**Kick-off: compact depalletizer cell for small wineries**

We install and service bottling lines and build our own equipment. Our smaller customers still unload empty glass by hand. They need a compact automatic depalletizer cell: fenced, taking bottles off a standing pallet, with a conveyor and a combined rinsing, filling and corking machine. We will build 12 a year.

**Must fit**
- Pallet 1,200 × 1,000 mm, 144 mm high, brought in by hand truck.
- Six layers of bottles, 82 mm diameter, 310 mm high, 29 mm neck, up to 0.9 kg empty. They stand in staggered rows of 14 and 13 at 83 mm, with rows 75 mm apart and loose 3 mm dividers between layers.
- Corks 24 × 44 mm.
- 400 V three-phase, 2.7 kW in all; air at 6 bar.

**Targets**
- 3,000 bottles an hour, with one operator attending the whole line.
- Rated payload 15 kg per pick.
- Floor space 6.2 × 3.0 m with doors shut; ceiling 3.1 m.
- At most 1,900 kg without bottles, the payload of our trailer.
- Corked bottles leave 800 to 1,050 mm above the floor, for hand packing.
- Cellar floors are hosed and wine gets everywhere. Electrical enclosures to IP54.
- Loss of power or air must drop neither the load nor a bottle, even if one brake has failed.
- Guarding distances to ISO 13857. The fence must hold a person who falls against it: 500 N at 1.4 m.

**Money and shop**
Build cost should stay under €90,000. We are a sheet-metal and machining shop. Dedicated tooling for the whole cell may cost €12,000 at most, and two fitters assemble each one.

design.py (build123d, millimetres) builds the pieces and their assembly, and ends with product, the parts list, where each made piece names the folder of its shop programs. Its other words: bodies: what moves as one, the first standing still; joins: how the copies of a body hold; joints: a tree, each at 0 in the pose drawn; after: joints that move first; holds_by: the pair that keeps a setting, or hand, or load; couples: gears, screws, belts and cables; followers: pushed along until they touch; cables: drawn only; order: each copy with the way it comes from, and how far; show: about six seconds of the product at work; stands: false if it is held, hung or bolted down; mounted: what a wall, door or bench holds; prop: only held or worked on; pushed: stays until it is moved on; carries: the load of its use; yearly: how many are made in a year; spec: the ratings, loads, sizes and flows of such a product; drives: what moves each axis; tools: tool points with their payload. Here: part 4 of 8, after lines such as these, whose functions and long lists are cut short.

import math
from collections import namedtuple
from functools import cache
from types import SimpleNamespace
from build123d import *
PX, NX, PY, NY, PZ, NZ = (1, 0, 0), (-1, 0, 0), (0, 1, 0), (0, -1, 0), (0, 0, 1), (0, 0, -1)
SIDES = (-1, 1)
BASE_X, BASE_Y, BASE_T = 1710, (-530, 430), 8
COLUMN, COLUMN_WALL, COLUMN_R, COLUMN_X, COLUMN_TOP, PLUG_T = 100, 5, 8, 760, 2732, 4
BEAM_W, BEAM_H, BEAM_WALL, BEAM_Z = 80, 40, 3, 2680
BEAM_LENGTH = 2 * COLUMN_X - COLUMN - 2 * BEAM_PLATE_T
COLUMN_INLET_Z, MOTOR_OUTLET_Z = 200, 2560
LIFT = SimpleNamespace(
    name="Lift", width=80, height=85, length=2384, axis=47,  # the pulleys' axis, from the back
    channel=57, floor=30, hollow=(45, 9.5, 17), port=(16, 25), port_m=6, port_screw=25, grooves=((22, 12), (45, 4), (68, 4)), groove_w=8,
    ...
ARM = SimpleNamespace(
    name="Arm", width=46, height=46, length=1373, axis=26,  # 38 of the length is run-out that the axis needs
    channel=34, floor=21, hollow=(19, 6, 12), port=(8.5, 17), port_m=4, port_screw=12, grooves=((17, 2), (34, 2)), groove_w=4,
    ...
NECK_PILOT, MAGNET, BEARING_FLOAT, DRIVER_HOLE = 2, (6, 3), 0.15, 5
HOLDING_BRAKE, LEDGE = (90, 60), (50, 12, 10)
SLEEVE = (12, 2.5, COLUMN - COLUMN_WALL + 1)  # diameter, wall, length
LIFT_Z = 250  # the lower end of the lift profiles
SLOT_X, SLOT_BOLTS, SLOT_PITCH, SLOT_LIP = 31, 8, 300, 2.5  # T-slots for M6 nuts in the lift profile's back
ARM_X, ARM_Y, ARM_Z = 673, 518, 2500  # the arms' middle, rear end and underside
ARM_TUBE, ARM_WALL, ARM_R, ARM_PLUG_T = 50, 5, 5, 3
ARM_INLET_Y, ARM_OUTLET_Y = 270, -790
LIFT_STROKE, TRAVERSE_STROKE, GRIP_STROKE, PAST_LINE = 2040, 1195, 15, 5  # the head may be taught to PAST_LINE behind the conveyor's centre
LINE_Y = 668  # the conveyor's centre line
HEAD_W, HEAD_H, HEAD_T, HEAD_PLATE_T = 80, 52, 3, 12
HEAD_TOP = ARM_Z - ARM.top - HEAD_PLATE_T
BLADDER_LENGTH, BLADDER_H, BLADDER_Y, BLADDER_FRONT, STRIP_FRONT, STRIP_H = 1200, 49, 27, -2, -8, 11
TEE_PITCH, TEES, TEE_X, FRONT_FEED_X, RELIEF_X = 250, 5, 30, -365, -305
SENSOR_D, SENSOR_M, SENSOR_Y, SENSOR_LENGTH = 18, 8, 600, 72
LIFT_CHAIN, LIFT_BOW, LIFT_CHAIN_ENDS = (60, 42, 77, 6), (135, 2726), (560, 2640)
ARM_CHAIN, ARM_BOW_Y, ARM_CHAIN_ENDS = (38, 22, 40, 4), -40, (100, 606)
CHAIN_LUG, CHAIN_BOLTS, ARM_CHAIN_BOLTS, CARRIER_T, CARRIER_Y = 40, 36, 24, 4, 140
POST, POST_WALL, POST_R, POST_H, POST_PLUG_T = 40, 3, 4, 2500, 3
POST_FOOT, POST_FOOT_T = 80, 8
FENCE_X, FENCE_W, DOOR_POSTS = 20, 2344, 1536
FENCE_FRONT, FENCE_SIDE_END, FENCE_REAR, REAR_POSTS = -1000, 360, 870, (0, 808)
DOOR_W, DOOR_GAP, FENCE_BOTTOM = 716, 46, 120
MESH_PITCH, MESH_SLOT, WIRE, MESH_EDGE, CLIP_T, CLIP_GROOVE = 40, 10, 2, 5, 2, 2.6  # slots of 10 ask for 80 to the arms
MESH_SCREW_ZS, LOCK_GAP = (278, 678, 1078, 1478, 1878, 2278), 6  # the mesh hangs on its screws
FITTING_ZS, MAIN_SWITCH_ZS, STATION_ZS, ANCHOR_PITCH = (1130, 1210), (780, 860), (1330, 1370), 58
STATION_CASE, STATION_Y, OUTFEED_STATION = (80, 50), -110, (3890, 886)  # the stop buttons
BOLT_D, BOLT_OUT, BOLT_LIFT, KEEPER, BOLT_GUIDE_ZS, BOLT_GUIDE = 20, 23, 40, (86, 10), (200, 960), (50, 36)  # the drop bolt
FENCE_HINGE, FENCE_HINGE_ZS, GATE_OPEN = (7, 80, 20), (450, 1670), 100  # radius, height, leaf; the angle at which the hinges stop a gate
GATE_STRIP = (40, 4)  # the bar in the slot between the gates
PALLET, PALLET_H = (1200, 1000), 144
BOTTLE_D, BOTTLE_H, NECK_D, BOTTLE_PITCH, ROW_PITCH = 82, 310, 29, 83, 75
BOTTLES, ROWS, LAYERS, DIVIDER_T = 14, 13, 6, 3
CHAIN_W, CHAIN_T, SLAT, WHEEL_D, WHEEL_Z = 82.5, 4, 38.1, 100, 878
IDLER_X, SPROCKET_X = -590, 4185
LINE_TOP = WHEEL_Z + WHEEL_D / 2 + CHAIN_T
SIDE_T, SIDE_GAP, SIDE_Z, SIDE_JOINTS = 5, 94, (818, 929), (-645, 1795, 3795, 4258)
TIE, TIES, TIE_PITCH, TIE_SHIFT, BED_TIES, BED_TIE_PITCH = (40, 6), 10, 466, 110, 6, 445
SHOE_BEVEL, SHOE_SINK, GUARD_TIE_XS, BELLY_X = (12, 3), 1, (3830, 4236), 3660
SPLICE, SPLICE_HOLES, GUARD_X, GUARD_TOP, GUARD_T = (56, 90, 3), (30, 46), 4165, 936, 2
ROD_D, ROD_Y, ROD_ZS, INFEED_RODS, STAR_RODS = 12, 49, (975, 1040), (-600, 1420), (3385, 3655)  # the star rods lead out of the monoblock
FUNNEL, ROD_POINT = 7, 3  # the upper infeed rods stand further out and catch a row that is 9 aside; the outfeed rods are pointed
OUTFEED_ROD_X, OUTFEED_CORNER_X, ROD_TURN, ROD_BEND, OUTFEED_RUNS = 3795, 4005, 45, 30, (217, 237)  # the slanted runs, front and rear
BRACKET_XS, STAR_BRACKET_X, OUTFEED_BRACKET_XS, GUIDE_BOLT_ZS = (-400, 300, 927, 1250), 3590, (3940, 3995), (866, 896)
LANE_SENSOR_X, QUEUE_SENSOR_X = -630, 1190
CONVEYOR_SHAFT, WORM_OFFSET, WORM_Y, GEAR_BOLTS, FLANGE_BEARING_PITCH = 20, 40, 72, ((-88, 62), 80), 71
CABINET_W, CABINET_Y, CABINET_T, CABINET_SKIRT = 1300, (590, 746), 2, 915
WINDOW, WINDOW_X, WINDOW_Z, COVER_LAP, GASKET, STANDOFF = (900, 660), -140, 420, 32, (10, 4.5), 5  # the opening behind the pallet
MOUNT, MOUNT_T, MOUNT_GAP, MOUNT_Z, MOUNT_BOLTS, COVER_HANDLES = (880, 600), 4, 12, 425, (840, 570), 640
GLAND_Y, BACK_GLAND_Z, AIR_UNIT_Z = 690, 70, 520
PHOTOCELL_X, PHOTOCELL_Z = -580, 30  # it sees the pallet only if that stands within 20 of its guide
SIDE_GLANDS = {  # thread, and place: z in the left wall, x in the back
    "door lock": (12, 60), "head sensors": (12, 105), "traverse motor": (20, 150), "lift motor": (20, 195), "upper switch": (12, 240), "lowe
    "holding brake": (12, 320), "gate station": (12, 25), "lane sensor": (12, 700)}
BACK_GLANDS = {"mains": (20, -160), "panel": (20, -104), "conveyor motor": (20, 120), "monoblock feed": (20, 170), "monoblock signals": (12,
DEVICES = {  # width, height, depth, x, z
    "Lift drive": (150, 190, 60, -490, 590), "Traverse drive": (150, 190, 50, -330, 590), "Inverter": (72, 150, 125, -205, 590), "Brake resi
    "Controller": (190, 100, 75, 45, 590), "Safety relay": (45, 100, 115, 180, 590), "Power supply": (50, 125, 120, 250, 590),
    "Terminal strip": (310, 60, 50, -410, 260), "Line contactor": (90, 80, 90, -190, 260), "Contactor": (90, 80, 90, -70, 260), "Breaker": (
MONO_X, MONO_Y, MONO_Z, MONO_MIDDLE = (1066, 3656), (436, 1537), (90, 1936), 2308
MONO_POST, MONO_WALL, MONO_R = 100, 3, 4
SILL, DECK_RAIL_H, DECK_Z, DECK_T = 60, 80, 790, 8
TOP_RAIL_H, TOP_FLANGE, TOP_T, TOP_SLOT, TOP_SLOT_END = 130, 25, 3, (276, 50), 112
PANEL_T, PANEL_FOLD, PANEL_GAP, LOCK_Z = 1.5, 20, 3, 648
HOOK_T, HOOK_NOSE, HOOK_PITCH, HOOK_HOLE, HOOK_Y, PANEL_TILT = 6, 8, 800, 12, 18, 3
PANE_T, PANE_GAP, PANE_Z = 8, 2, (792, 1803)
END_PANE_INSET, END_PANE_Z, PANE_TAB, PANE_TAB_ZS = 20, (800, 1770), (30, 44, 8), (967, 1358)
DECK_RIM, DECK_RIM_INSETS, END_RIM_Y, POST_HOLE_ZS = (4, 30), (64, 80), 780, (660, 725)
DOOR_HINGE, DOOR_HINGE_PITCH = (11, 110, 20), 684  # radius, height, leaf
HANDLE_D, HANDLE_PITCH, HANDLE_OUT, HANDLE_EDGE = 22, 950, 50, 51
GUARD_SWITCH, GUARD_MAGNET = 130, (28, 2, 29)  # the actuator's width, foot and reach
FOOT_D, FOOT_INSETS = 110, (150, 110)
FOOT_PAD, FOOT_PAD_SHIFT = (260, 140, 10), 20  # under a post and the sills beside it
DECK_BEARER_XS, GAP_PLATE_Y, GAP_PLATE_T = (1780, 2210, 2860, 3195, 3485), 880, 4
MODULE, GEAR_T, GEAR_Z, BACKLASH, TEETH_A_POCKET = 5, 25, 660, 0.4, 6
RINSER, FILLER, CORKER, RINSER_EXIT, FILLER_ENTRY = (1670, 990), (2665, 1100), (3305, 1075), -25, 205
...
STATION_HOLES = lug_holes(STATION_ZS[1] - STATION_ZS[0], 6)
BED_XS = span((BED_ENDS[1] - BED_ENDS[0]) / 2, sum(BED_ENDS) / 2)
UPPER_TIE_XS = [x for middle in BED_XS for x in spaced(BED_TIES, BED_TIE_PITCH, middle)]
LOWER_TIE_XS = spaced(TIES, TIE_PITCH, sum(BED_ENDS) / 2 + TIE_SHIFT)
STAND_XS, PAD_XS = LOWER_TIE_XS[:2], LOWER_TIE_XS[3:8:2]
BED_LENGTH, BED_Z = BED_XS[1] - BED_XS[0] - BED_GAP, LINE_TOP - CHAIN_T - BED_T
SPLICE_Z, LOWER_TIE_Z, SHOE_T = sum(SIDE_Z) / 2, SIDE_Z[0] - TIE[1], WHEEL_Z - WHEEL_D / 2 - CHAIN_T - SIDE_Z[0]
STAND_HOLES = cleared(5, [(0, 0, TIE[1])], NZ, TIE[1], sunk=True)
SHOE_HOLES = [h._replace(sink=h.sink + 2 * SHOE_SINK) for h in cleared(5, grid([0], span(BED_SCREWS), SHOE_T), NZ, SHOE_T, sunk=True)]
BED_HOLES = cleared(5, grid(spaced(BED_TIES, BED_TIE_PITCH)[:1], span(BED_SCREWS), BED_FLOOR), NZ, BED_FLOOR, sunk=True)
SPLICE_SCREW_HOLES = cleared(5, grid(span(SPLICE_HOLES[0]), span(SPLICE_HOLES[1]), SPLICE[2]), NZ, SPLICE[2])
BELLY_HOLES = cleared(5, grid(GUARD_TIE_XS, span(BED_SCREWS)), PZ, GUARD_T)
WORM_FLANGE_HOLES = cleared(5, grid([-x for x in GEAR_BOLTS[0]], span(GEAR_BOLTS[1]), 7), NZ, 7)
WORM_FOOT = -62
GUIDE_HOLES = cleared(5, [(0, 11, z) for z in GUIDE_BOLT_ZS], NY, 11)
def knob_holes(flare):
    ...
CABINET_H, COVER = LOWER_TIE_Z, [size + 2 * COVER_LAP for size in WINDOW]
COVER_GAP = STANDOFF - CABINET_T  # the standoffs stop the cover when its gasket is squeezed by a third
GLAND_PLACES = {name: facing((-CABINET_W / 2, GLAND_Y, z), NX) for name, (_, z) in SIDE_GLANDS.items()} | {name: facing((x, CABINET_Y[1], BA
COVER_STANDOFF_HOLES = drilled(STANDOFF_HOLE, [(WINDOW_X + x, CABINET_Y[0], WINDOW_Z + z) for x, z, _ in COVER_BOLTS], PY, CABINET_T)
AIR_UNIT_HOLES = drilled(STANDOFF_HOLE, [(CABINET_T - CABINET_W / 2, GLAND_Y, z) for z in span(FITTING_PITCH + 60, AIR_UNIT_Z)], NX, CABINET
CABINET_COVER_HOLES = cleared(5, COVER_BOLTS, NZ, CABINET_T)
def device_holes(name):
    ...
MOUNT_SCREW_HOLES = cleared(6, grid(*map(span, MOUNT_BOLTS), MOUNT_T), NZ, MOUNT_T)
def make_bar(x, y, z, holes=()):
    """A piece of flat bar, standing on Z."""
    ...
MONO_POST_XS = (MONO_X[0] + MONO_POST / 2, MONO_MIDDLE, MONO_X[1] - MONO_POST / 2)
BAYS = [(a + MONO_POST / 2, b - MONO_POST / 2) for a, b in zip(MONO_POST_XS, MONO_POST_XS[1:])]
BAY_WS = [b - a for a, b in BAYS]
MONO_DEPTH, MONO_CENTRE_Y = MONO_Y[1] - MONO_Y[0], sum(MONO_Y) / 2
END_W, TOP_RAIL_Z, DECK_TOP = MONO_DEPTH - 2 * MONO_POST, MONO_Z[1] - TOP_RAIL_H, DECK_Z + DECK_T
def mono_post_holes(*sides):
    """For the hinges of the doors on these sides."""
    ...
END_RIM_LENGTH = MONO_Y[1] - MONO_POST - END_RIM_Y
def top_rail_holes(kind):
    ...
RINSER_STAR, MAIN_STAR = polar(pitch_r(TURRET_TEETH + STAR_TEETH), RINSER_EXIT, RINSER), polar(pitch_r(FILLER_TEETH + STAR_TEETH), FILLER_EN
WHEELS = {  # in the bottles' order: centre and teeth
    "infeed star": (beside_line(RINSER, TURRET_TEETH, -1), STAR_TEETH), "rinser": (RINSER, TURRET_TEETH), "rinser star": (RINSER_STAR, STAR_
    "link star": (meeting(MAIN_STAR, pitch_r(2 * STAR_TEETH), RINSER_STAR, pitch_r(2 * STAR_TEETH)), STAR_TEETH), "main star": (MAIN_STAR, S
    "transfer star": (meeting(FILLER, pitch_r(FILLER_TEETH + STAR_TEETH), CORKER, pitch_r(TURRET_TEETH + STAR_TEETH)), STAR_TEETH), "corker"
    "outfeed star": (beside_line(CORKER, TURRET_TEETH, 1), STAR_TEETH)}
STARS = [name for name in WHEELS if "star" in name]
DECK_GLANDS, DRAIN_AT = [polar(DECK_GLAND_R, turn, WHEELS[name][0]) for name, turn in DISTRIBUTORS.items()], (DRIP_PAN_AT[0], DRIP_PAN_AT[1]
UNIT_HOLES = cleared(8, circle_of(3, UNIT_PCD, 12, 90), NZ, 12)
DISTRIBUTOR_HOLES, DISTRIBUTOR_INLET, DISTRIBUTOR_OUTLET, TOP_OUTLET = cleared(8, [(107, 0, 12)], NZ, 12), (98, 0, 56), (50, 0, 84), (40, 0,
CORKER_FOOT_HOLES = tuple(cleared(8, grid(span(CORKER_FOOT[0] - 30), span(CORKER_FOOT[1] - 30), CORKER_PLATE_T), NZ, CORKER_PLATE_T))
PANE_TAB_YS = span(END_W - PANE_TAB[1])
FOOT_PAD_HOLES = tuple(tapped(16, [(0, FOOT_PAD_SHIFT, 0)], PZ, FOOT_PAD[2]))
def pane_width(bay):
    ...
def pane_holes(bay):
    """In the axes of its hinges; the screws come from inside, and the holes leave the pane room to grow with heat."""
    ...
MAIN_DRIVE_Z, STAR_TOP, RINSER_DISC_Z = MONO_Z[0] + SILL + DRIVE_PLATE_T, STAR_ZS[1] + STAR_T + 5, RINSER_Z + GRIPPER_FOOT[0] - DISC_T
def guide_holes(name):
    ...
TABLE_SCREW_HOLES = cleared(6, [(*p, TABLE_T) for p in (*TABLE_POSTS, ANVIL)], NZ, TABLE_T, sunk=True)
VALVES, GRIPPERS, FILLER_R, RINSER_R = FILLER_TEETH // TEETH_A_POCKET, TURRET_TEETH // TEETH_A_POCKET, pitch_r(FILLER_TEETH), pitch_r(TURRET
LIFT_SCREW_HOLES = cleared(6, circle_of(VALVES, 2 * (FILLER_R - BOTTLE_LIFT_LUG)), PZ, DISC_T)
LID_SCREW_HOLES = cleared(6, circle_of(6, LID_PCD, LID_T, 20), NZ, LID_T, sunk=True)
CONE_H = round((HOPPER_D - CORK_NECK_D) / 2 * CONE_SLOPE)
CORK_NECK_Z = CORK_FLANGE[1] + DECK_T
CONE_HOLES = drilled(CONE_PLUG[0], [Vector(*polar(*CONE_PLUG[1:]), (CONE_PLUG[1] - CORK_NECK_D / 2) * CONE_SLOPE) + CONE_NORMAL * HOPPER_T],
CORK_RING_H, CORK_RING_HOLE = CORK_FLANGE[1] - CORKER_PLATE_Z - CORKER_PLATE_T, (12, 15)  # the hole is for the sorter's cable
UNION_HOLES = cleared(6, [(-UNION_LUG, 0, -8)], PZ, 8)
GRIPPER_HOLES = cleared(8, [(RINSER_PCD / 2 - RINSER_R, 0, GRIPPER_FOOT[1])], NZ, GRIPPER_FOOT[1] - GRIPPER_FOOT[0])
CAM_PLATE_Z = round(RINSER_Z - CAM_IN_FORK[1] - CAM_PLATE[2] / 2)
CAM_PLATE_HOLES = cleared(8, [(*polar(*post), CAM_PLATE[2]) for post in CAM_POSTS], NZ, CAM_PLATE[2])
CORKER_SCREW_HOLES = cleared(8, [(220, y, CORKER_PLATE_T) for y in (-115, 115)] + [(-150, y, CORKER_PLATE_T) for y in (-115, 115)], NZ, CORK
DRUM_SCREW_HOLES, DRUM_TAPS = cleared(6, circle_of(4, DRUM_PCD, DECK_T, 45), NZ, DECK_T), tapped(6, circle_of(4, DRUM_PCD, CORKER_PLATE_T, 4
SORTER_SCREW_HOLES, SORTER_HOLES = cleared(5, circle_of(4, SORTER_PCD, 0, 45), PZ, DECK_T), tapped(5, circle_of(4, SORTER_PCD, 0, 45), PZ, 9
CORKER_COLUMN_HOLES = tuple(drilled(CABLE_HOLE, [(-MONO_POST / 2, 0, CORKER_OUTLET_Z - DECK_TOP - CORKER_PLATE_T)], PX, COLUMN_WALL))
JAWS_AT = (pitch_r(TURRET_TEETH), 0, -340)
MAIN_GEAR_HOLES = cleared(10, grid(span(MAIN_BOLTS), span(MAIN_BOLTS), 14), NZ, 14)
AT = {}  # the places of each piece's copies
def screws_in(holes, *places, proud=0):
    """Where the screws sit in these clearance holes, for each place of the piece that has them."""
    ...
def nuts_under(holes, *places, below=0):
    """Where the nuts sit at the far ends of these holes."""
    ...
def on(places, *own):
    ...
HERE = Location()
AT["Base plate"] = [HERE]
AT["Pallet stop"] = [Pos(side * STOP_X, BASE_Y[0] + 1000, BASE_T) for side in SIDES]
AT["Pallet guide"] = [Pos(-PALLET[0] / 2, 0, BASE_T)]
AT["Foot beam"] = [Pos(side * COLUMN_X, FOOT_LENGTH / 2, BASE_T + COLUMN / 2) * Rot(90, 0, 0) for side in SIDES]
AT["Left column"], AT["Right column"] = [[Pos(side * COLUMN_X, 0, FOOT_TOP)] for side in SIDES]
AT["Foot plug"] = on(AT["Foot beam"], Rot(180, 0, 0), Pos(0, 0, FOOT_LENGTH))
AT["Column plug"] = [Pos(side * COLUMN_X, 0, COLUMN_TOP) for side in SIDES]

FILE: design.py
AT["Top beam"] = [Pos(-BEAM_LENGTH / 2, 0, BEAM_Z) * Rot(0, 90, 0)]
AT["Beam plate"] = [Pos(side * (COLUMN_X - COLUMN / 2), 0, BEAM_Z) * Rot(0, -90 * side, 0) for side in SIDES]
AT["Beam screw"] = screws_in(BEAM_PLATE_HOLES, *AT["Beam plate"])
AT["Beam nut"] = screws_in(beam_nut_holes(-1), *AT["Left column"]) + screws_in(beam_nut_holes(1), *AT["Right column"])
AT["Ledge"] = [Pos(side * COLUMN_X, -(COLUMN + LEDGE[1]) / 2, LIFT_Z - LIFT.housing[1] - LEDGE[2]) for side in SIDES]  # a lift unit stands on it while it is bolted on
AT["Column sleeve"] = nuts_under(UNIT_BOLT_HOLES, *AT["Left column"], *AT["Right column"])
AT["Column bolt"] = on(AT["Column sleeve"], Pos(0, 0, SLEEVE[2]))
AT["Slot nut"] = [Pos(side * COLUMN_X + x, -COLUMN / 2 - SLOT_LIP, z) * Rot(90, 0, 0) for side in SIDES for x, z in SLOT_POINTS]


def place_units(u, frames, parked, limits):
    """Places the pieces of a pair of belt units, the left one first, and their drive. A unit's own +x points to the left."""
    w, length = u.housing
    ends = on(frames, Rot(0, 180, 0), Pos(0, 0, u.length))
    shafts = on(frames, *[Pos(0, u.axis, z) * Rot(0, 90, 0) for z in (-length / 2, u.length + length / 2)])
    covers = on(shafts, Pos(0, 0, w / 2) * Rot(0, 0, 90), Rot(180, 0, 0) * Pos(0, 0, w / 2) * Rot(0, 0, 90))
    rails, slides = on(frames, Pos(0, u.floor, 0)), on(frames, Pos(0, 0, parked))
    clamps = on(slides, Rot(0, 180, 0) * Pos(0, 0, u.carriage / 2 + u.spacer), Pos(0, 0, u.carriage / 2 + u.spacer))
    neck = Location(Plane(origin=(shafts[1] * Pos(0, 0, u.width / 2 - NECK_PILOT)).position, x_dir=NY, z_dir=NX))
    gearbox = neck * Pos(0, 0, u.neck_length)
    motor = gearbox * Pos(0, 0, gear_length(u))
    inboard = [shafts[1] * Rot(180, 0, 0), shafts[3]]
    own = {
        "profile": frames, "rail": rails, "belt": frames, "carriage": slides, "belt clamp": clamps, "toothed plate": clamps, "belt spacer": clamps,
        "magnet": [slides[0] * facing((u.neck / 2, u.magnet_y, 0), NX)], "switch": [frames[0] * Pos(u.width / 2, u.grooves[-1][0], z) for z in limits],
        "rail screw": screws_in(rail_holes(u), *rails),
        "ball block": on(slides, *[Pos(0, u.floor, z) for z in block_places(u)]),
        "block screw": screws_in(carriage_screw_holes(u), *slides),
        "pinch screw": screws_in(clamp_holes(u)[:2], *clamps), "tension screw": screws_in(clamp_holes(u)[2:], *clamps),
        "end housing": ends, "housing screw": screws_in(housing_screw_holes(u), *ends), "buffer": on(ends, Pos(0, u.buffer_y, 0) * Rot(180, 0, 0)),
        "cover": covers[:2] + covers[3:], "drive cover": [covers[2]], "cover screw": screws_in(cover_holes(u), *covers),
        "idler shaft": shafts[0::2], "drive shaft": [shafts[1]], "second shaft": [shafts[3] * Rot(0, 180, 0)], "key": shafts, "pulley": shafts,
        "inner ring": on(covers, Pos(0, 0, -u.spigot)), "outer ring": on(covers, Pos(0, 0, -u.spigot)),
        "coupling housing": [neck], "neck screw": screws_in(neck_screw_holes(u), covers[2]), "gearbox screw": screws_in(gear_screw_holes(u), neck),
        "motor coupling": [neck * Pos(0, 0, NECK_PILOT + u.stub + 2.5 - u.coupling[1] / 2)], "gearbox": [gearbox], "gear output": [gearbox], "gear input": [gearbox],
        "motor": [motor], "rotor": [motor], "motor screw": screws_in(motor_holes(u), motor),
        "cross coupling": on(inboard, Pos(0, 0, u.width / 2 + u.stub + 2.5 - u.cross_coupling[1] / 2)),
        "cross shaft": [inboard[0] * Pos(0, 0, u.width / 2 + u.stub + 7)]}
    if u is LIFT:  # the left idler carries the holding brake, inboard
        own |= {"idler shaft": [shafts[2]], "brake shaft": [shafts[0]], "cover": covers[:1] + covers[3:], "brake cover": [covers[1]], "brake screw": screws_in(neck_screw_holes(u), covers[1]),
                "brake": [covers[1] * Pos(0, 0, u.cover_t - NECK_PILOT)], "brake hub": [covers[1] * Pos(0, 0, u.cover_t)]}
    AT.update({f"{u.name} {piece}": places for piece, places in own.items()})


place_units(LIFT, [Pos(side * COLUMN_X, -COLUMN / 2, LIFT_Z) * Rot(0, 0, 180) for side in SIDES], LIFT_CARRIAGE,
            span(LIFT_STROKE + 2 * LIFT.limit, LIFT_CARRIAGE - LIFT_STROKE / 2)[::-1])
place_units(ARM, [Location(Plane(origin=(side * ARM_X, ARM_Y, ARM_Z), x_dir=NX, z_dir=NY)) for side in SIDES], ARM_CARRIAGE,
            span(TRAVERSE_STROKE + 2 * ARM.limit, ARM_CARRIAGE - PAST_LINE + TRAVERSE_STROKE / 2))
AT["Left bracket"] = AT["Right bracket"] = [Pos(0, 0, CARRIAGE_Z)]
AT["Bracket screw"], AT["Tongue screw"] = [[at for side in SIDES for at in screws_in(bracket_holes(side)[which], *AT["Left bracket"])] for which in (slice(8), slice(8, 12))]
AT["Tongue pin"] = [AT["Left bracket"][0] * facing(h.at, h.along) for side in SIDES for h in bracket_holes(side)[12:]]
ARM_TUBES = on(AT["Arm profile"], Pos(0, -ARM_TUBE / 2, ARM_PLUG_T))
AT["Left arm tube"], AT["Right arm tube"] = ARM_TUBES[:1], ARM_TUBES[1:]
AT["Arm bolt"] = screws_in(ARM_BOLT_HOLES, *AT["Arm profile"])
AT["Arm plug"] = on(ARM_TUBES, Rot(180, 0, 0), Pos(0, 0, ARM.length - 2 * ARM_PLUG_T))
AT["Head plate"] = [Pos(side * ARM_X, 0, HEAD_TOP) for side in SIDES]
AT["Head plate screw"] = screws_in(HEAD_PLATE_HOLES, *AT["Head plate"])
HEAD = Pos(0, LINE_Y, HEAD_TOP)
AT["Head channel"] = [HEAD]
AT["Head screw"] = screws_in(HEAD_END_HOLES, HEAD)
AT["Rear bladder back"] = AT["Rear bladder face"] = [HEAD * Pos(0, BLADDER_Y, -HEAD_T)]
AT["Front bladder back"] = AT["Front bladder face"] = [HEAD * Rot(0, 0, 180) * Pos(0, BLADDER_Y, -HEAD_T)]
AT["Strip screw"] = screws_in(STRIP_HOLES, HEAD)
AT["Air tee"] = [HEAD * Pos(x, BLADDER_Y, 0) for x in TEE_XS[:-1]]
AT["Air elbow"] = [HEAD * Pos(TEE_XS[-1], BLADDER_Y, 0), HEAD * Pos(FRONT_FEED_X, -BLADDER_Y, 0)]
AT["Relief valve"] = [HEAD * Pos(RELIEF_X, BLADDER_Y, 0)]
AT["Layer sensor"] = [plate * Pos(0, SENSOR_Y, 0) * Rot(0, 0, turn) * Rot(180, 0, 0) for plate, turn in zip(AT["Head plate"], (0, 180))]
AT["Lift chain"] = [Pos(-COLUMN_X, *LIFT_BOW)]
AT["Lift chain foot"] = [Pos(-COLUMN_X, COLUMN / 2, LIFT_CHAIN_ENDS[0])]
AT["Lift chain head"] = [Pos(-COLUMN_X, CARRIER_BACK - CARRIER_T, LIFT_CHAIN_ENDS[1]) * Rot(0, 0, 180)]
AT["Chain carrier"] = [Pos(0, 0, ARM_Z)]
AT["Column earth stud"] = [facing((-COLUMN_X, COLUMN / 2, COLUMN_INLET_Z + 110), PY)]
AT["Carrier earth stud"] = [facing((-ARM_FACE - CARRIER_T, CARRIER_Y + 30, ARM_Z + 70), NX)]
AT["Lift chain screw"] = screws_in(chain_end_holes(LIFT_CHAIN, True), *AT["Lift chain foot"])
AT["Carrier screw"] = screws_in(CARRIER_HOLES, *AT["Chain carrier"])
AT["Arm chain"] = [Pos(-ARM_X, ARM_BOW_Y, ARM_Z + ARM_TUBE + ARM_CHAIN[2]) * Rot(90, 0, 0)]
AT["Arm chain foot"] = [Pos(-ARM_X, ARM_CHAIN_ENDS[0], ARM_Z + ARM_TUBE) * Rot(90, 0, 0)]
AT["Arm chain head"] = [Pos(-ARM_X, ARM_CHAIN_ENDS[1], HEAD_TOP + UPRIGHT_H) * Rot(90, 0, 0) * Rot(0, 0, 180)]
COLUMN_LEFT, ARM_LEFT = -COLUMN_X - COLUMN / 2, -ARM_FACE
AT["Column grommet"] = [facing((-COLUMN_X, COLUMN / 2, COLUMN_INLET_Z), PY), facing((COLUMN_LEFT, 0, MOTOR_OUTLET_Z), NX)]
AT["Arm grommet"] = [facing((ARM_LEFT, y, ARM_MIDDLE), NX) for y in (ARM_INLET_Y, ARM_OUTLET_Y)]
AT["Upright"] = [Pos(0, 0, HEAD_TOP)]
AT["Arm chain screw"] = screws_in(chain_end_holes(ARM_CHAIN, True), *AT["Arm chain foot"]) + screws_in(UPRIGHT_HOLES[2:], *AT["Upright"])
AT["Upright screw"], AT["Upright nut"] = screws_in(UPRIGHT_HOLES[:2], *AT["Upright"]), nuts_under(UPRIGHT_HOLES[:2], *AT["Upright"], below=HEAD_T)

FENCE_LEFT, FENCE_RIGHT = span(FENCE_W, FENCE_X)
DOOR_LEFT, DOOR_RIGHT = span(DOOR_POSTS, FENCE_X)
POSTS = [(FENCE_LEFT, FENCE_FRONT, -90), (DOOR_LEFT, FENCE_FRONT, 0), (DOOR_RIGHT, FENCE_FRONT, 0), (FENCE_RIGHT, FENCE_FRONT, 0), (FENCE_RIGHT, FENCE_SIDE_END, 90),
         (FENCE_LEFT, FENCE_REAR, 180), *[(x, FENCE_REAR, 180) for x in REAR_POSTS]]
STILE_XS = [FENCE_X + side * (DOOR_GAP + DOOR_W) / 2 + x for side in SIDES for x in span(DOOR_W - POST)]
AT["Post foot"] = [Pos(x, y, 0) for x, y, _ in POSTS]
POST_COPIES = ["Button corner-1", "Fence post-1", "Fence post-2", "Fence corner-1", "Fence post-3", "Fence corner-2", "Panel post-1", "Fence post-4"]
STILE_COPIES = ["Hinge stile-1", "Lock stile-1", "Lock stile-2", "Hinge stile-2"]
AT.update({kind: [Pos(x, y, POST_FOOT_T) * Rot(0, 0, turn) for (x, y, turn), copy in zip(POSTS, POST_COPIES) if copy.startswith(kind)] for kind in POST_HOLES})
AT["Closing strip"] = [Pos(FENCE_RIGHT, FENCE_SIDE_END, 0)]
AT["Gate strip"] = [Pos(STILE_XS[1] + (POST + GATE_STRIP[0]) / 2, FENCE_FRONT, FENCE_BOTTOM)]
AT["Post plug"] = [Pos(x, y, POST_H - POST_PLUG_T) for x, y, _ in POSTS]
AT.update({kind: [Pos(x, FENCE_FRONT, FENCE_BOTTOM) for x, copy in zip(STILE_XS, STILE_COPIES) if copy.startswith(kind)] for kind in STILE_HOLES})
AT["Post nut"] = [at for kind, holes in POST_HOLES.items() for at in screws_in(holes, *AT[kind])]
AT["Stile nut"] = [at for side in (0, 1) for kind, holes in STILE_HOLES.items() for at in screws_in(holes, AT[kind][side])]
AT["Stile plug"] = [Pos(x, FENCE_FRONT, POST_H - POST_PLUG_T) for x in STILE_XS]
AT["Door rail"] = [Pos(x + POST / 2, FENCE_FRONT, z) * Rot(0, 90, 0) * Rot(0, 0, 180) for x in STILE_XS[::2] for z in (FENCE_BOTTOM + POST / 2, POST_H - POST_PLUG_T - POST / 2)]
FENCE_AXIS_X = (DOOR_POSTS - POST + DOOR_GAP + 2 * DOOR_W) / 4
AT["Gate hinge"] = AT["Gate hinge leaf"] = [Pos(FENCE_X + side * FENCE_AXIS_X, FENCE_FRONT - POST / 2 - FENCE_HINGE[0], z) * Rot(0, 90 - 90 * side, 0) for side in SIDES for z in FENCE_HINGE_ZS]
FACES = {NY: 0, PX: 90, PY: 180, NX: -90}


def mesh_on(a, b, face):
    return Pos((a[0] + b[0]) / 2, (a[1] + b[1]) / 2, FENCE_BOTTOM) * Rot(0, 0, FACES[face]) * Pos(0, -POST / 2, 0)


def mesh_clips(posts, face):
    return [Location(Plane(Vector(x, y, z) + Vector(face) * (POST / 2 + 1.9 * WIRE), x_dir=Vector(PZ).cross(Vector(face)), z_dir=face)) for x, y, *_ in posts for z in MESH_SCREW_ZS]


STILES = [(x, FENCE_FRONT) for x in STILE_XS]
AT["Front mesh"] = [mesh_on(*POSTS[0:2], NY), mesh_on(*POSTS[2:4], NY)]
AT["Right mesh"], AT["Left mesh"] = [mesh_on(*POSTS[3:5], PX)], [mesh_on(POSTS[0], POSTS[5], NX)]
AT["Long rear mesh"], AT["Short rear mesh"] = [mesh_on(*POSTS[5:7], PY)], [mesh_on(*POSTS[6:8], PY)]
AT["Door mesh"] = [mesh_on(*STILES[:2], NY), mesh_on(*STILES[2:], NY)]
AT["Mesh clip"] = mesh_clips(POSTS[:4], NY) + mesh_clips(POSTS[3:5], PX) + mesh_clips([POSTS[0], POSTS[5]], NX) + mesh_clips(POSTS[5:], PY)
AT["Door mesh clip"] = mesh_clips(STILES, NY)
AT["Mesh screw"], AT["Door mesh screw"] = on(AT["Mesh clip"], Pos(0, 0, CLIP_T)), on(AT["Door mesh clip"], Pos(0, 0, CLIP_T))
AT["Door switch"], AT["Door actuator"] = [[Location(Plane((x, FENCE_FRONT + POST / 2, sum(FITTING_ZS) / 2), x_dir=way, z_dir=PY))] for x, way in zip(STILE_XS[1:3], (NX, PX))]
AT["Door switch screw"] = screws_in(lug_holes(FITTING_PITCH, 6), *AT["Door switch"], *AT["Door actuator"])
BOLT = Pos(STILE_XS[2], FENCE_FRONT + POST / 2 + BOLT_OUT, 0)
AT["Drop bolt"] = AT["Bolt socket"] = [BOLT]
AT["Bolt guide"] = [BOLT * Pos(0, 0, z) for z in BOLT_GUIDE_ZS]
AT["Gate station"] = [Location(Plane((FENCE_LEFT - POST / 2 - 1.9 * WIRE, FENCE_FRONT, sum(STATION_ZS) / 2), x_dir=NY, z_dir=NX))]
AT["Operator panel"], AT["Main switch"] = [[Location(Plane((REAR_POSTS[0], FENCE_REAR + POST / 2 + 1.9 * WIRE, sum(zs) / 2), x_dir=NX, z_dir=PY))] for zs in (FITTING_ZS, MAIN_SWITCH_ZS)]
AT["Panel screw"] = screws_in(lug_holes(FITTING_PITCH, 6), *AT["Operator panel"], *AT["Main switch"]) + screws_in(STATION_HOLES, *AT["Gate station"])
AT["Fence earth stud"] = [facing((REAR_POSTS[0], FENCE_REAR - POST / 2, FENCE_BOTTOM + 60), NY)]
LOAD = Pos(0, BASE_Y[0] + PALLET[1] / 2, BASE_T)
AT["Pallet"] = [LOAD]
AT["Bottle layer"] = [LOAD * Pos(0, 0, PALLET_H + k * (BOTTLE_H + DIVIDER_T)) for k in range(LAYERS)]
AT["Divider"] = on(AT["Bottle layer"][:-1], Pos(0, 0, BOTTLE_H))

SIDE_FRONT, SIDE_REAR = span(SIDE_GAP + 2 * SIDE_T, LINE_Y)
SIDE_PLACES = [Pos(0, SIDE_FRONT, 0), Pos(0, SIDE_REAR - SIDE_T, 0)]
AT["Infeed side"] = AT["Middle side"] = SIDE_PLACES
AT["Outfeed front side"], AT["Outfeed rear side"] = SIDE_PLACES[:1], SIDE_PLACES[1:]
AT["Upper tie"] = [Pos(x, LINE_Y, BED_Z - TIE[1]) for x in UPPER_TIE_XS]

AT["Lower tie"], AT["Guard tie"] = [[Pos(x, LINE_Y, LOWER_TIE_Z) for x in xs] for xs in (LOWER_TIE_XS, GUARD_TIE_XS)]
AT["Return shoe"] = on(AT["Lower tie"], Pos(0, 0, TIE[1]))
AT["Shoe screw"] = screws_in(SHOE_HOLES, *AT["Return shoe"], proud=-SHOE_SINK)
AT["Belly plate"] = [Pos(0, LINE_Y, LOWER_TIE_Z - GUARD_T)]
AT["Belly screw"] = screws_in(BELLY_HOLES, *AT["Belly plate"])
AT["Stand screw"] = screws_in(STAND_HOLES, *[Pos(x, LINE_Y, LOWER_TIE_Z) for x in STAND_XS + PAD_XS])
AT["Stand nut"] = [Pos(x, LINE_Y, CABINET_H - CABINET_T) * Rot(180, 0, 0) for x in STAND_XS]
AT["Bed"] = [Pos(x, LINE_Y, BED_Z) for x in BED_XS]
AT["Bed screw"] = screws_in(BED_HOLES, *AT["Bed"])
AT["Splice"] = [Pos(x, y, SPLICE_Z) * Rot(turn, 0, 0) for x in SIDE_JOINTS[1:3] for y, turn in ((SIDE_FRONT, 90), (SIDE_REAR, -90))]
AT["Splice screw"] = screws_in(SPLICE_SCREW_HOLES, *AT["Splice"])
AT["End guard"] = [Pos(0, LINE_Y, 0)]
AT["Slat chain"] = [Pos(IDLER_X, LINE_Y, WHEEL_Z)]
AT["Idler wheel"] = AT["Idler axle"] = [Pos(IDLER_X, LINE_Y, WHEEL_Z) * Rot(90, 0, 0)]
AT["Axle screw"] = [facing((IDLER_X, SIDE_FRONT, WHEEL_Z), NY), facing((IDLER_X, SIDE_REAR, WHEEL_Z), PY)]
WORM = Location(Plane((SPROCKET_X, SIDE_REAR, WHEEL_Z), x_dir=NX, z_dir=PY))
AT["Worm case"] = AT["Worm output"] = [WORM]
AT["Conveyor motor"] = [WORM * Pos(WORM_OFFSET, WORM_FOOT, WORM_Y) * Rot(90, 0, 0)]
AT["Worm screw"] = screws_in(WORM_FLANGE_HOLES, WORM)
AT["Sprocket"] = [WORM * Pos(0, 0, LINE_Y - SIDE_REAR)]
AT["Flange bearing"] = [WORM * Pos(0, 0, -SIDE_T - SIDE_GAP)]
AT["Flange bearing ring"] = on(AT["Flange bearing"], Pos(0, 0, 1))
AT["Flange bearing screw"] = [facing((x, SIDE_FRONT, WHEEL_Z), NY) for x in span(FLANGE_BEARING_PITCH, SPROCKET_X)]
SIDE_FACES = [Pos(0, SIDE_FRONT, 0) * Rot(0, 0, 180), Pos(0, SIDE_REAR, 0)]  # y points outward
AT["Infeed bracket"] = [Pos(x, 0, 0) * face for face in SIDE_FACES for x in BRACKET_XS]
AT["Guide bracket"] = [Pos(x, 0, 0) * face for face, outer in zip(SIDE_FACES, OUTFEED_BRACKET_XS) for x in (outer, STAR_BRACKET_X)]
AT["Lane sensor"], AT["Queue sensor"] = [[Pos(x, 0, 0) * SIDE_FACES[1]] for x in (LANE_SENSOR_X, QUEUE_SENSOR_X)]
AT["Guide screw"] = screws_in(GUIDE_HOLES, *AT["Infeed bracket"], *AT["Guide bracket"])
AT["Sensor screw"] = screws_in(GUIDE_HOLES, *AT["Lane sensor"], *AT["Queue sensor"])
AT["Guide knob"] = screws_in(knob_holes(FUNNEL), *AT["Infeed bracket"]) + screws_in(knob_holes(0), *AT["Guide bracket"][1:])
AT["Infeed rod"] = [Pos(INFEED_RODS[0], LINE_Y + side * (ROD_Y + flare), z) for side in SIDES for z, flare in zip(ROD_ZS, (0, FUNNEL))]
AT["Star rod"] = [Pos(STAR_RODS[0], LINE_Y + side * ROD_Y, z) for side in SIDES for z in ROD_ZS]
AT["Front outfeed rod"] = AT["Rear outfeed rod"] = [Pos(OUTFEED_ROD_X, LINE_Y, z) for z in ROD_ZS]
AT["Outfeed station"] = [Location(Plane((OUTFEED_STATION[0], SIDE_REAR, OUTFEED_STATION[1]), x_dir=NX, z_dir=PY))]
AT["Station screw"] = screws_in(STATION_HOLES, *AT["Outfeed station"])

AT["Conveyor earth stud"] = [facing((STAND_XS[0], SIDE_REAR, SPLICE_Z), PY)]

AT["Cabinet"] = AT["Cabinet back"] = [HERE]
AT["Standoff"] = [facing(Vector(h.at) + Vector(h.along) * h.depth, -Vector(h.along)) for h in COVER_STANDOFF_HOLES + AIR_UNIT_HOLES]
AT["Cabinet cover"] = AT["Gasket"] = [Location(Plane((WINDOW_X, CABINET_Y[0] - COVER_GAP, WINDOW_Z), x_dir=PX, z_dir=NY))]
AT["Cover earth stud"] = on(AT["Cabinet cover"], Pos(60 - WINDOW[0] / 2, 40 - WINDOW[1] / 2, 0) * Rot(180, 0, 0))
AT["Inner earth stud"], AT["Earth bar"] = [[Location(Plane((WINDOW_X - 200, y, BACK_GLAND_Z), x_dir=PX, z_dir=way))] for y, way in ((CABINET_Y[1] - CABINET_T, NY), (CABINET_Y[1], PY))]
AT["Cabinet screw"] = screws_in(CABINET_COVER_HOLES, *AT["Cabinet cover"])
MOUNT_PLANE = Location(Plane((WINDOW_X, CABINET_Y[1] - CABINET_T - MOUNT_GAP, MOUNT_Z), x_dir=PX, z_dir=NY))
AT["Mounting plate"] = [MOUNT_PLANE]
AT["Mounting bar"] = [MOUNT_PLANE * Pos(x, 0, -MOUNT_GAP) for x in span(MOUNT_BOLTS[0])]
AT["Mounting screw"] = screws_in(MOUNT_SCREW_HOLES, MOUNT_PLANE)
AT["Cover handle"] = on(AT["Cabinet cover"], *[Pos(x, 0, CABINET_T) for x in span(COVER_HANDLES)])
AT.update({name: [MOUNT_PLANE * Pos(x - WINDOW_X, z - MOUNT_Z, MOUNT_T)] for name, (*_, x, z) in DEVICES.items()})
AT["Device screw"] = [at for name in DEVICES for at in screws_in(device_holes(name), *AT[name])]
AT["Small gland"], AT["Large gland"] = [[GLAND_PLACES[name] for name, (d, _) in (SIDE_GLANDS | BACK_GLANDS).items() if d == size] for size in (12, 20)]
AT["Air unit"] = [Location(Plane((-CABINET_W / 2, GLAND_Y, AIR_UNIT_Z), x_dir=NY, z_dir=NX))]
AT["Air unit screw"] = screws_in(lug_holes(FITTING_PITCH + 60, 5, 5), *AT["Air unit"])
AT["Photocell"] = [facing((PHOTOCELL_X, CABINET_Y[0], PHOTOCELL_Z), NY)]

MONO_POST_YS = span(MONO_DEPTH - MONO_POST, MONO_CENTRE_Y)
SILL_XS = (MONO_X[0] + SILL / 2, MONO_X[1] - SILL / 2)
SILL_Z, DECK_RAIL_Z = MONO_Z[0] + SILL / 2, DECK_Z - DECK_RAIL_H / 2
AT["Left corner post"], AT["Middle post"], AT["Right corner post"] = [  # as seen from outside: the front one, then the rear one
    [Pos(front, MONO_POST_YS[0], MONO_Z[0]), Pos(rear, MONO_POST_YS[1], MONO_Z[0]) * Rot(0, 0, 180)] for front, rear in zip(MONO_POST_XS, MONO_POST_XS[::-1])]
for kind, level, inset in (("sill", SILL_Z, PANEL_T), ("deck rail", DECK_RAIL_Z, 0)):
    for which, bay_ends in zip(("Short", "Long"), BAYS):
        AT[f"{which} {kind}"] = [Location(Plane((x, y, level), x_dir=(0, -side, 0), z_dir=(-side, 0, 0))) for x, y, side in zip(bay_ends, span(MONO_DEPTH - SILL - 2 * inset, MONO_CENTRE_Y), SIDES)]
    AT[f"End {kind}"] = [Location(Plane((x, MONO_Y[0] + MONO_POST, level), x_dir=NX, z_dir=PY)) for x in SILL_XS]
AT["Deck bearer"] = [Location(Plane((x, MONO_Y[0] + SILL, DECK_RAIL_Z), x_dir=NX, z_dir=PY)) for x in DECK_BEARER_XS]
AT["Drive bearer"] = [Location(Plane((x, MONO_Y[0] + SILL + PANEL_T, SILL_Z), x_dir=NX, z_dir=PY)) for x in span(DRIVE_PLATE + 20, MAIN_STAR[0])]
AT["Levelling foot"] = [Pos(x, y, 0) * Rot(0, 0, turn) for x in (MONO_X[0] + FOOT_INSETS[0], MONO_MIDDLE, MONO_X[1] - FOOT_INSETS[0]) for y, turn in zip(span(MONO_DEPTH - 2 * FOOT_INSETS[1], MONO_CENTRE_Y), (0, 180))]
AT["Foot pad"] = on(AT["Levelling foot"], Pos(0, -FOOT_PAD_SHIFT, MONO_Z[0] - FOOT_PAD[2]))
AT["Foot nut"] = screws_in(FOOT_PAD_HOLES, *AT["Foot pad"])
AT["Gap plate"] = [Pos(0, GAP_PLATE_Y, 0)]
AT["Monoblock earth stud"] = [facing((MONO_X[0], GAP_PLATE_Y - 110, DECK_RAIL_Z), NX)]
AT["Deck"] = [Pos(0, 0, DECK_Z)]
AT["Conveyor pad"] = [Pos(x, LINE_Y, DECK_TOP) for x in PAD_XS]
AT["End panel"] = [Pos(x, MONO_CENTRE_Y, 0) for x in (MONO_X[0] + MONO_R, MONO_X[1] - MONO_R - PANEL_T)]
BAY_FACES = [[Pos(sum(bay) / 2, y, 0) * Rot(0, 0, turn) for y, turn in zip(MONO_Y, (0, 180))] for bay in BAYS]  # front and rear; y points inward
AT["Short panel"], AT["Long panel"] = [on(faces, Pos(0, 0, MONO_Z[0])) for faces in BAY_FACES]
AT["Panel hook"] = on(AT["Short panel"] + AT["Long panel"], *[Pos(x, 0, SILL) for x in span(HOOK_PITCH)])
AT["Short rim"], AT["Long rim"] = [on(faces, Pos(0, DECK_RIM_INSETS[1], DECK_TOP)) for faces in BAY_FACES]
AT["End rim"] = [Pos(x - side * DECK_RIM_INSETS[0], END_RIM_Y + END_RIM_LENGTH / 2, DECK_TOP) * Rot(0, 0, 90) for x, side in zip(MONO_X, SIDES)]
AT["End pane"] = [Pos(x - side * (END_PANE_INSET + PANE_T / 2), MONO_CENTRE_Y, 0) for x, side in zip(MONO_X, SIDES)]
AT["End pane screw"] = [facing((x - side * END_PANE_INSET, MONO_CENTRE_Y + y, z), (side, 0, 0)) for x, side in zip(MONO_X, SIDES) for y in PANE_TAB_YS for z in PANE_TAB_ZS]
AT["Pane tab"] = on(AT["End pane screw"], Pos(0, 0, -PANE_T - PANE_TAB[2]))
AT["Lock tab"] = BAY_FACES[0] + BAY_FACES[1]
AT["Panel lock"] = on(BAY_FACES[0] + BAY_FACES[1], facing((0, 0, LOCK_Z), NY))
RAIL_MIDDLE = sum(MONO_X) / 2
AT["Front top rail"], AT["Rear top rail"] = [[Pos(RAIL_MIDDLE, y, TOP_RAIL_Z) * Rot(0, 0, turn)] for y, turn in zip(MONO_Y, (0, 180))]
AT["Left top rail"], AT["Right top rail"] = [[Pos(x, MONO_CENTRE_Y, TOP_RAIL_Z) * Rot(0, 0, turn)] for x, turn in zip(MONO_X, (-90, 90))]
CORNERS = [Pos(x, y, MONO_Z[1] + TOP_T / 2) * Rot(180 * j, 180 * i, 0) for i, x in enumerate(MONO_X) for j, y in enumerate(MONO_Y)]
AT["Gusset"], AT["Lamp gusset"] = CORNERS[:1] + CORNERS[2:], CORNERS[1:2]
AT["Switch box"] = [HERE]
AT["Switch box screw"] = screws_in(top_rail_holes("left"), *AT["Left top rail"])
AT["Short pane"], AT["Long pane"] = [on(faces, *[Pos(side * w / 2, -DOOR_HINGE[0], sum(PANE_Z) / 2) * Rot(0, 90 - 90 * side, 0) for side in SIDES]) for faces, w in zip(BAY_FACES, BAY_WS)]
DOORS = [(place, bay) for bay, name in enumerate(("Short pane", "Long pane")) for place in AT[name]]
AT["Door hinge"] = AT["Door hinge leaf"] = [place * Pos(0, 0, z) for place, _ in DOORS for z in span(DOOR_HINGE_PITCH)]
AT["Hinge screw"] = [at for place, bay in DOORS for at in screws_in(pane_holes(bay)[:4], place)]
AT["Post screw"] = screws_in(hinge_holes(DOOR_HINGE, False), *AT["Door hinge"])
AT["Hinge nut"] = [at for name, sides in (("Left corner post", [1]), ("Middle post", SIDES), ("Right corner post", [-1])) for at in screws_in(mono_post_holes(*sides), *AT[name])]
AT["Guard switch"] = on(BAY_FACES[0] + BAY_FACES[1], Pos(0, 0, TOP_RAIL_Z))
AT["Handle"] = [place * Pos(HANDLE_EDGE - pane_width(bay), DOOR_HINGE[0], 0) for place, bay in DOORS]
HANDLE_FEET = [sorted(screws_in(pane_holes(bay)[4:], place), key=lambda at: at.position.Z) for place, bay in DOORS]
AT["Guard magnet"] = [Pos(upper.position) * Rot(0, 0, 180 * (upper.position.Y < MONO_CENTRE_Y)) * Rot(90, 0, 0) for _, upper in HANDLE_FEET]
AT["Handle screw"] = [at for lower, upper in HANDLE_FEET for at in (lower, upper * Pos(0, 0, GUARD_MAGNET[1]))]


def train_from(first):
    """Each other wheel, with its neighbour toward this one."""
    names = list(WHEELS)
    k = names.index(first)
    return [*zip(names[k + 1:], names[k:]), *[(names[i], names[i + 1]) for i in reversed(range(k))]]


def phased(share, offset):
    """Each wheel's place, turned so that its teeth (or its pockets) meet its neighbour's. At rest a pocket stands under the corking jaws, and one is open to the infeed lane."""
    turns = {"corker": 0}
    for name, before in train_from("corker"):
        (centre, teeth), (other, other_teeth) = WHEELS[name], WHEELS[before]
        line, step = math.degrees(math.atan2(centre[1] - other[1], centre[0] - other[0])), 360 * share / teeth
        turns[name] = (line + 180 - offset * step + (line - turns[before]) * other_teeth / teeth) % step
    return {name: Pos(*centre, 0) * Rot(0, 0, turns[name]) for name, (centre, _) in WHEELS.items()}


def star_levels(name):
    """Where two stars meet, the plates of one run between those of the other."""
    return [z - side * (STAR_T + STAR_GAP) * (name in ("link star", "corker")) for z, side in zip(STAR_ZS, SIDES)]


MESHED, TIMED = phased(1, 0.5), phased(TEETH_A_POCKET, 0)
AT["Spindle unit"] = [Pos(*centre, DECK_TOP) for centre, _ in WHEELS.values()]
AT["Spindle sleeve"] = on(AT["Spindle unit"], Pos(0, 0, UNIT_SLEEVE[0]))
AT["Unit screw"] = screws_in(UNIT_HOLES, *AT["Spindle unit"])
AT["Star spindle"] = [TIMED[name] for name in (*STARS, "corker") if name != "main star"]
AT["Rinser spindle"], AT["Filler spindle"] = [TIMED["rinser"]], [TIMED["filler"]]
AT["Main spindle"] = AT["Main output"] = [Pos(*MAIN_STAR, 0)]
AT["Main pin"] = [facing((MAIN_STAR[0] + SPINDLE / 2 + 10, MAIN_STAR[1], MAIN_PIN_Z), NX)]
AT["Star gear"], AT["Link gear"], AT["Turret gear"], AT["Filler gear"] = [  # acetal runs on steel
    [MESHED[name] * Pos(0, 0, GEAR_Z) for name in names] for names in (list(WHEELS)[::2], ["link star"], ["rinser", "corker"], ["filler"])]
AT["Gear hub"], AT["Gear bush"] = AT["Star gear"], AT["Link gear"] + AT["Turret gear"] + AT["Filler gear"]
AT["Star"], AT["Corker star"] = [[TIMED[name] * Pos(0, 0, z) for name in names for z in star_levels(name)] for names in (STARS, ["corker"])]
AT["Star hub"] = AT["Star"] + AT["Corker star"]
AT["Drive plate"] = [Pos(*MAIN_STAR, MAIN_DRIVE_Z - DRIVE_PLATE_T)]
AT["Main gearbox"] = [Pos(*MAIN_STAR, MAIN_DRIVE_Z)]
AT["Main motor"] = on(AT["Main gearbox"], Pos(120, 20, MAIN_DRIVE_H / 2 + 5) * Rot(0, 90, 0) * Rot(0, 0, 180))
AT["Main screw"] = screws_in(MAIN_GEAR_HOLES, *AT["Main gearbox"])
AT["Table"] = [Pos(0, 0, LINE_TOP - TABLE_T)]
AT["Table post"] = [Pos(*h.at[:2], DECK_TOP) for h in TABLE_SCREW_HOLES]
AT["Table screw"] = screws_in(TABLE_SCREW_HOLES, *AT["Table"])
GUIDE_ZS = [LINE_TOP + GUIDE_POST_H + k * (GUIDE_T + GUIDE_SPACER[2]) for k in (0, 1)]
AT.update({name: [Pos(*WHEELS[wheel][0], z) for z in GUIDE_ZS] for name, (wheel, *_) in GUIDES.items()})
AT["Guide spacer"], AT["Star guide knob"] = [[at for name in GUIDES for at in screws_in(guide_holes(name), AT[name][k])] for k in (0, 1)]
AT["Guide post"] = on(AT["Guide spacer"], Pos(0, 0, -GUIDE_T - GUIDE_POST_H))
AT["Water distributor"], AT["Air distributor"] = [[Pos(*WHEELS[name][0], DECK_TOP) * Rot(0, 0, turn)] for name, turn in DISTRIBUTORS.items()]
AT["Water rotor"], AT["Air rotor"] = [[TIMED[name] * Pos(0, 0, DECK_TOP)] for name in DISTRIBUTORS]

AT["Distributor screw"] = screws_in(DISTRIBUTOR_HOLES, *AT["Water distributor"], *AT["Air distributor"])
AT["Deck gland"], AT["Drip pan"] = [Pos(*p, DECK_TOP) for p in DECK_GLANDS], [Pos(*DRIP_PAN_AT, DECK_TOP)]
AT["Air regulator"] = [Pos(*AIR_REGULATOR_AT, DECK_Z)]
AT["Rinser disc"] = AT["Rinser hub"] = [TIMED["rinser"] * Pos(0, 0, RINSER_DISC_Z)]
RINSER_STATIONS, FILLER_STATIONS = [[TIMED[name] * Rot(0, 0, k * 360 / count) for k in range(count)] for name, count in (("rinser", GRIPPERS), ("filler", VALVES))]
AT["Gripper foot"] = on(RINSER_STATIONS, Pos(RINSER_R, 0, RINSER_Z))
AT["Rinser gripper"] = [foot * Rot(0, -tilt, 0) for foot, tilt in zip(AT["Gripper foot"], GRIPPER_TILTS)]
AT["Gripper screw"] = screws_in(GRIPPER_HOLES, *AT["Gripper foot"])
AT["Rinser cam"], AT["Cam plate"] = [Pos(*RINSER, RINSER_Z)], [Pos(*RINSER, CAM_PLATE_Z)]
AT["Cam post"] = [Pos(*polar(*post, RINSER), LINE_TOP) for post in CAM_POSTS]
AT["Cam screw"] = screws_in(CAM_PLATE_HOLES, *AT["Cam plate"])
AT["Lift disc"] = AT["Lift disc hub"] = [TIMED["filler"] * Pos(0, 0, LIFT_DISC_Z)]
AT["Bottle lift"] = AT["Bottle platform"] = on(FILLER_STATIONS, Pos(FILLER_R, 0, LIFT_DISC_Z + DISC_T))
AT["Bottle lift screw"] = screws_in(LIFT_SCREW_HOLES, *AT["Lift disc"])
AT["Tank floor"], AT["Float valve"] = [[TIMED["filler"] * Pos(0, 0, z)] for z in (TANK_Z[0] - DISC_T, TANK_Z[0])]
AT["Filling valve"] = on(FILLER_STATIONS, Pos(FILLER_R, 0, TANK_Z[0] - DISC_T))
AT["Wine union"] = AT["Union rotor"] = AT["Union stay"] = [Pos(*FILLER, UNION_Z)]
AT["Union screw"] = screws_in(UNION_HOLES, *AT["Wine union"])
AT["Tank shell"], AT["Sight glass"] = [[Pos(*FILLER, z) * Rot(0, 0, GLASS_TURN + 180)] for z in (TANK_Z[0], GLASS_Z)]
AT["Tank rim"], AT["Tank lid"] = [[Pos(*FILLER, z)] for z in (TANK_Z[1], TANK_Z[1] + RIM_T)]
AT["Lid screw"] = screws_in(LID_SCREW_HOLES, *AT["Tank lid"])
AT["Corker foot"] = [Pos(CORKER[0], CORKER[1] + CORKER_COLUMN_Y, DECK_TOP)]
AT["Corker foot screw"] = screws_in(CORKER_FOOT_HOLES, *AT["Corker foot"])
AT["Corker column"] = on(AT["Corker foot"], Pos(0, 0, CORKER_PLATE_T))
AT["Corker grommet"] = screws_in(CORKER_COLUMN_HOLES, *AT["Corker column"])
AT["Corker plate"] = AT["Corking head"] = [Pos(*CORKER, CORKER_PLATE_Z)]
AT["Corker gusset"] = on(AT["Corker plate"], *[Pos(x, 0, 0) for x in span(MONO_POST + DECK_T)])
AT["Corking jaws"], AT["Corker motor"] = on(AT["Corking head"], Pos(JAWS_AT)), on(AT["Corking head"], Location(Plane((-130, 15, CORKER_OUTLET_Z - CORKER_PLATE_Z), x_dir=PY, z_dir=NX)))
AT["Corker screw"] = screws_in(CORKER_SCREW_HOLES, *AT["Corker plate"])
for part, level in (("Cork ring", CORKER_PLATE_Z + CORKER_PLATE_T), ("Cork flange", CORK_FLANGE[1]), ("Cork neck", CORK_NECK_Z), ("Hopper cone", HOPPER_Z[0] - CONE_H), ("Hopper", HOPPER_Z[0])):
    AT[part] = [Pos(*CORKER, level) * Rot(0, 0, 90 * (part == "Cork neck"))]
AT["Cork tube"] = [Pos(CORKER[0], CORKER[1] - CORK_TUBE_R, CORK_NECK_Z)]
AT["Drum screw"], AT["Sorter screw"] = [screws_in(holes, *AT["Cork flange"]) for holes in (DRUM_SCREW_HOLES, SORTER_SCREW_HOLES)]
AT["Sorter drive"] = AT["Sorter cone"] = [Pos(*CORKER, CORK_NECK_Z)]
AT["Cone plug"] = screws_in(CONE_HOLES, *AT["Hopper cone"])
AT["Ring grommet"] = on(AT["Cork ring"], facing((-CORK_RING / 2, 0, CORK_RING_HOLE[1]), NX))


if __name__ == "__main__":
    assembly = Compound(children=[
        *[at * make_base_plate() for at in AT["Base plate"]],  # Base plate
        *[at * make_pallet_stop() for at in AT["Pallet stop"]],  # Pallet stop
        *[at * make_pallet_guide() for at in AT["Pallet guide"]],  # Pallet guide
        *[at * make_foot_beam() for at in AT["Foot beam"]],  # Foot beam
        *[at * make_column(-1) for at in AT["Left column"]],  # Left column
        *[at * make_column(1) for at in AT["Right column"]],  # Right column
        *[at * make_tube_plug(COLUMN, COLUMN_WALL, COLUMN_R, PLUG_T) for at in AT["Foot plug"]],  # Foot plug
        *[at * make_tube_plug(COLUMN, COLUMN_WALL, COLUMN_R, PLUG_T) for at in AT["Column plug"]],  # Column plug
        *[at * make_top_beam() for at in AT["Top beam"]],  # Top beam
        *[at * make_beam_plate() for at in AT["Beam plate"]],  # Beam plate
        *[at * make_cap_screw(6, 25) for at in AT["Beam screw"]],  # Beam screw
        *[at * make_rivet_nut() for at in AT["Beam nut"]],  # Beam nut
        *[at * make_bar(*LEDGE) for at in AT["Ledge"]],  # Ledge
        *[at * make_column_sleeve() for at in AT["Column sleeve"]],  # Column sleeve
        *[at * make_cap_screw(6, 110) for at in AT["Column bolt"]],  # Column bolt
        *[at * make_slot_nut() for at in AT["Slot nut"]],  # Slot nut
        *[at * make_profile(LIFT) for at in AT["Lift profile"]],  # Lift profile
        *[at * make_profile(ARM) for at in AT["Arm profile"]],  # Arm profile
        *[at * make_rail(LIFT) for at in AT["Lift rail"]],  # Lift rail
        *[at * make_rail(ARM) for at in AT["Arm rail"]],  # Arm rail
        *[at * make_ball_block(LIFT) for at in AT["Lift ball block"]],  # Lift ball block
        *[at * make_ball_block(ARM) for at in AT["Arm ball block"]],  # Arm ball block
        *[at * make_cap_screw(5, 20) for at in AT["Lift rail screw"]],  # Lift rail screw
        *[at * make_cap_screw(3, 12) for at in AT["Arm rail screw"]],  # Arm rail screw
        *[at * make_carriage(LIFT) for at in AT["Lift carriage"]],  # Lift carriage
        *[at * make_carriage(ARM) for at in AT["Arm carriage"]],  # Arm carriage
        *[at * make_cap_screw(5, 16) for at in AT["Lift block screw"]],  # Lift block screw
        *[at * make_cap_screw(3, 20) for at in AT["Arm block screw"]],  # Arm block screw
        *[at * make_belt_clamp(LIFT) for at in AT["Lift belt clamp"]],  # Lift belt clamp
        *[at * make_belt_clamp(ARM) for at in AT["Arm belt clamp"]],  # Arm belt clamp
        *[at * make_belt_spacer(LIFT) for at in AT["Lift belt spacer"]],  # Lift belt spacer
        *[at * make_belt_spacer(ARM) for at in AT["Arm belt spacer"]],  # Arm belt spacer
        *[at * make_magnet() for at in AT["Lift magnet"]],  # Lift magnet
        *[at * make_magnet() for at in AT["Arm magnet"]],  # Arm magnet
        *[at * make_toothed_plate(LIFT) for at in AT["Lift toothed plate"]],  # Lift toothed plate
        *[at * make_toothed_plate(ARM) for at in AT["Arm toothed plate"]],  # Arm toothed plate
        *[at * make_cap_screw(4, 20) for at in AT["Lift pinch screw"]],  # Lift pinch screw
        *[at * make_cap_screw(3, 14) for at in AT["Arm pinch screw"]],  # Arm pinch screw
        *[at * make_cap_screw(6, 40) for at in AT["Lift tension screw"]],  # Lift tension screw
        *[at * make_cap_screw(3, 25) for at in AT["Arm tension screw"]],  # Arm tension screw
        *[at * make_end_housing(LIFT) for at in AT["Lift end housing"]],  # Lift end housing
        *[at * make_end_housing(ARM) for at in AT["Arm end housing"]],  # Arm end housing
        *[at * make_cap_screw(6, 25) for at in AT["Lift housing screw"]],  # Lift housing screw
        *[at * make_cap_screw(4, 12) for at in AT["Arm housing screw"]],  # Arm housing screw

        *[at * make_buffer(LIFT) for at in AT["Lift buffer"]],  # Lift buffer
        *[at * make_buffer(ARM) for at in AT["Arm buffer"]],  # Arm buffer
        *[at * make_cover(LIFT) for at in AT["Lift cover"]],  # Lift cover
        *[at * make_cover(ARM) for at in AT["Arm cover"]],  # Arm cover
        *[at * make_cover(LIFT, True) for at in AT["Lift drive cover"]],  # Lift drive cover
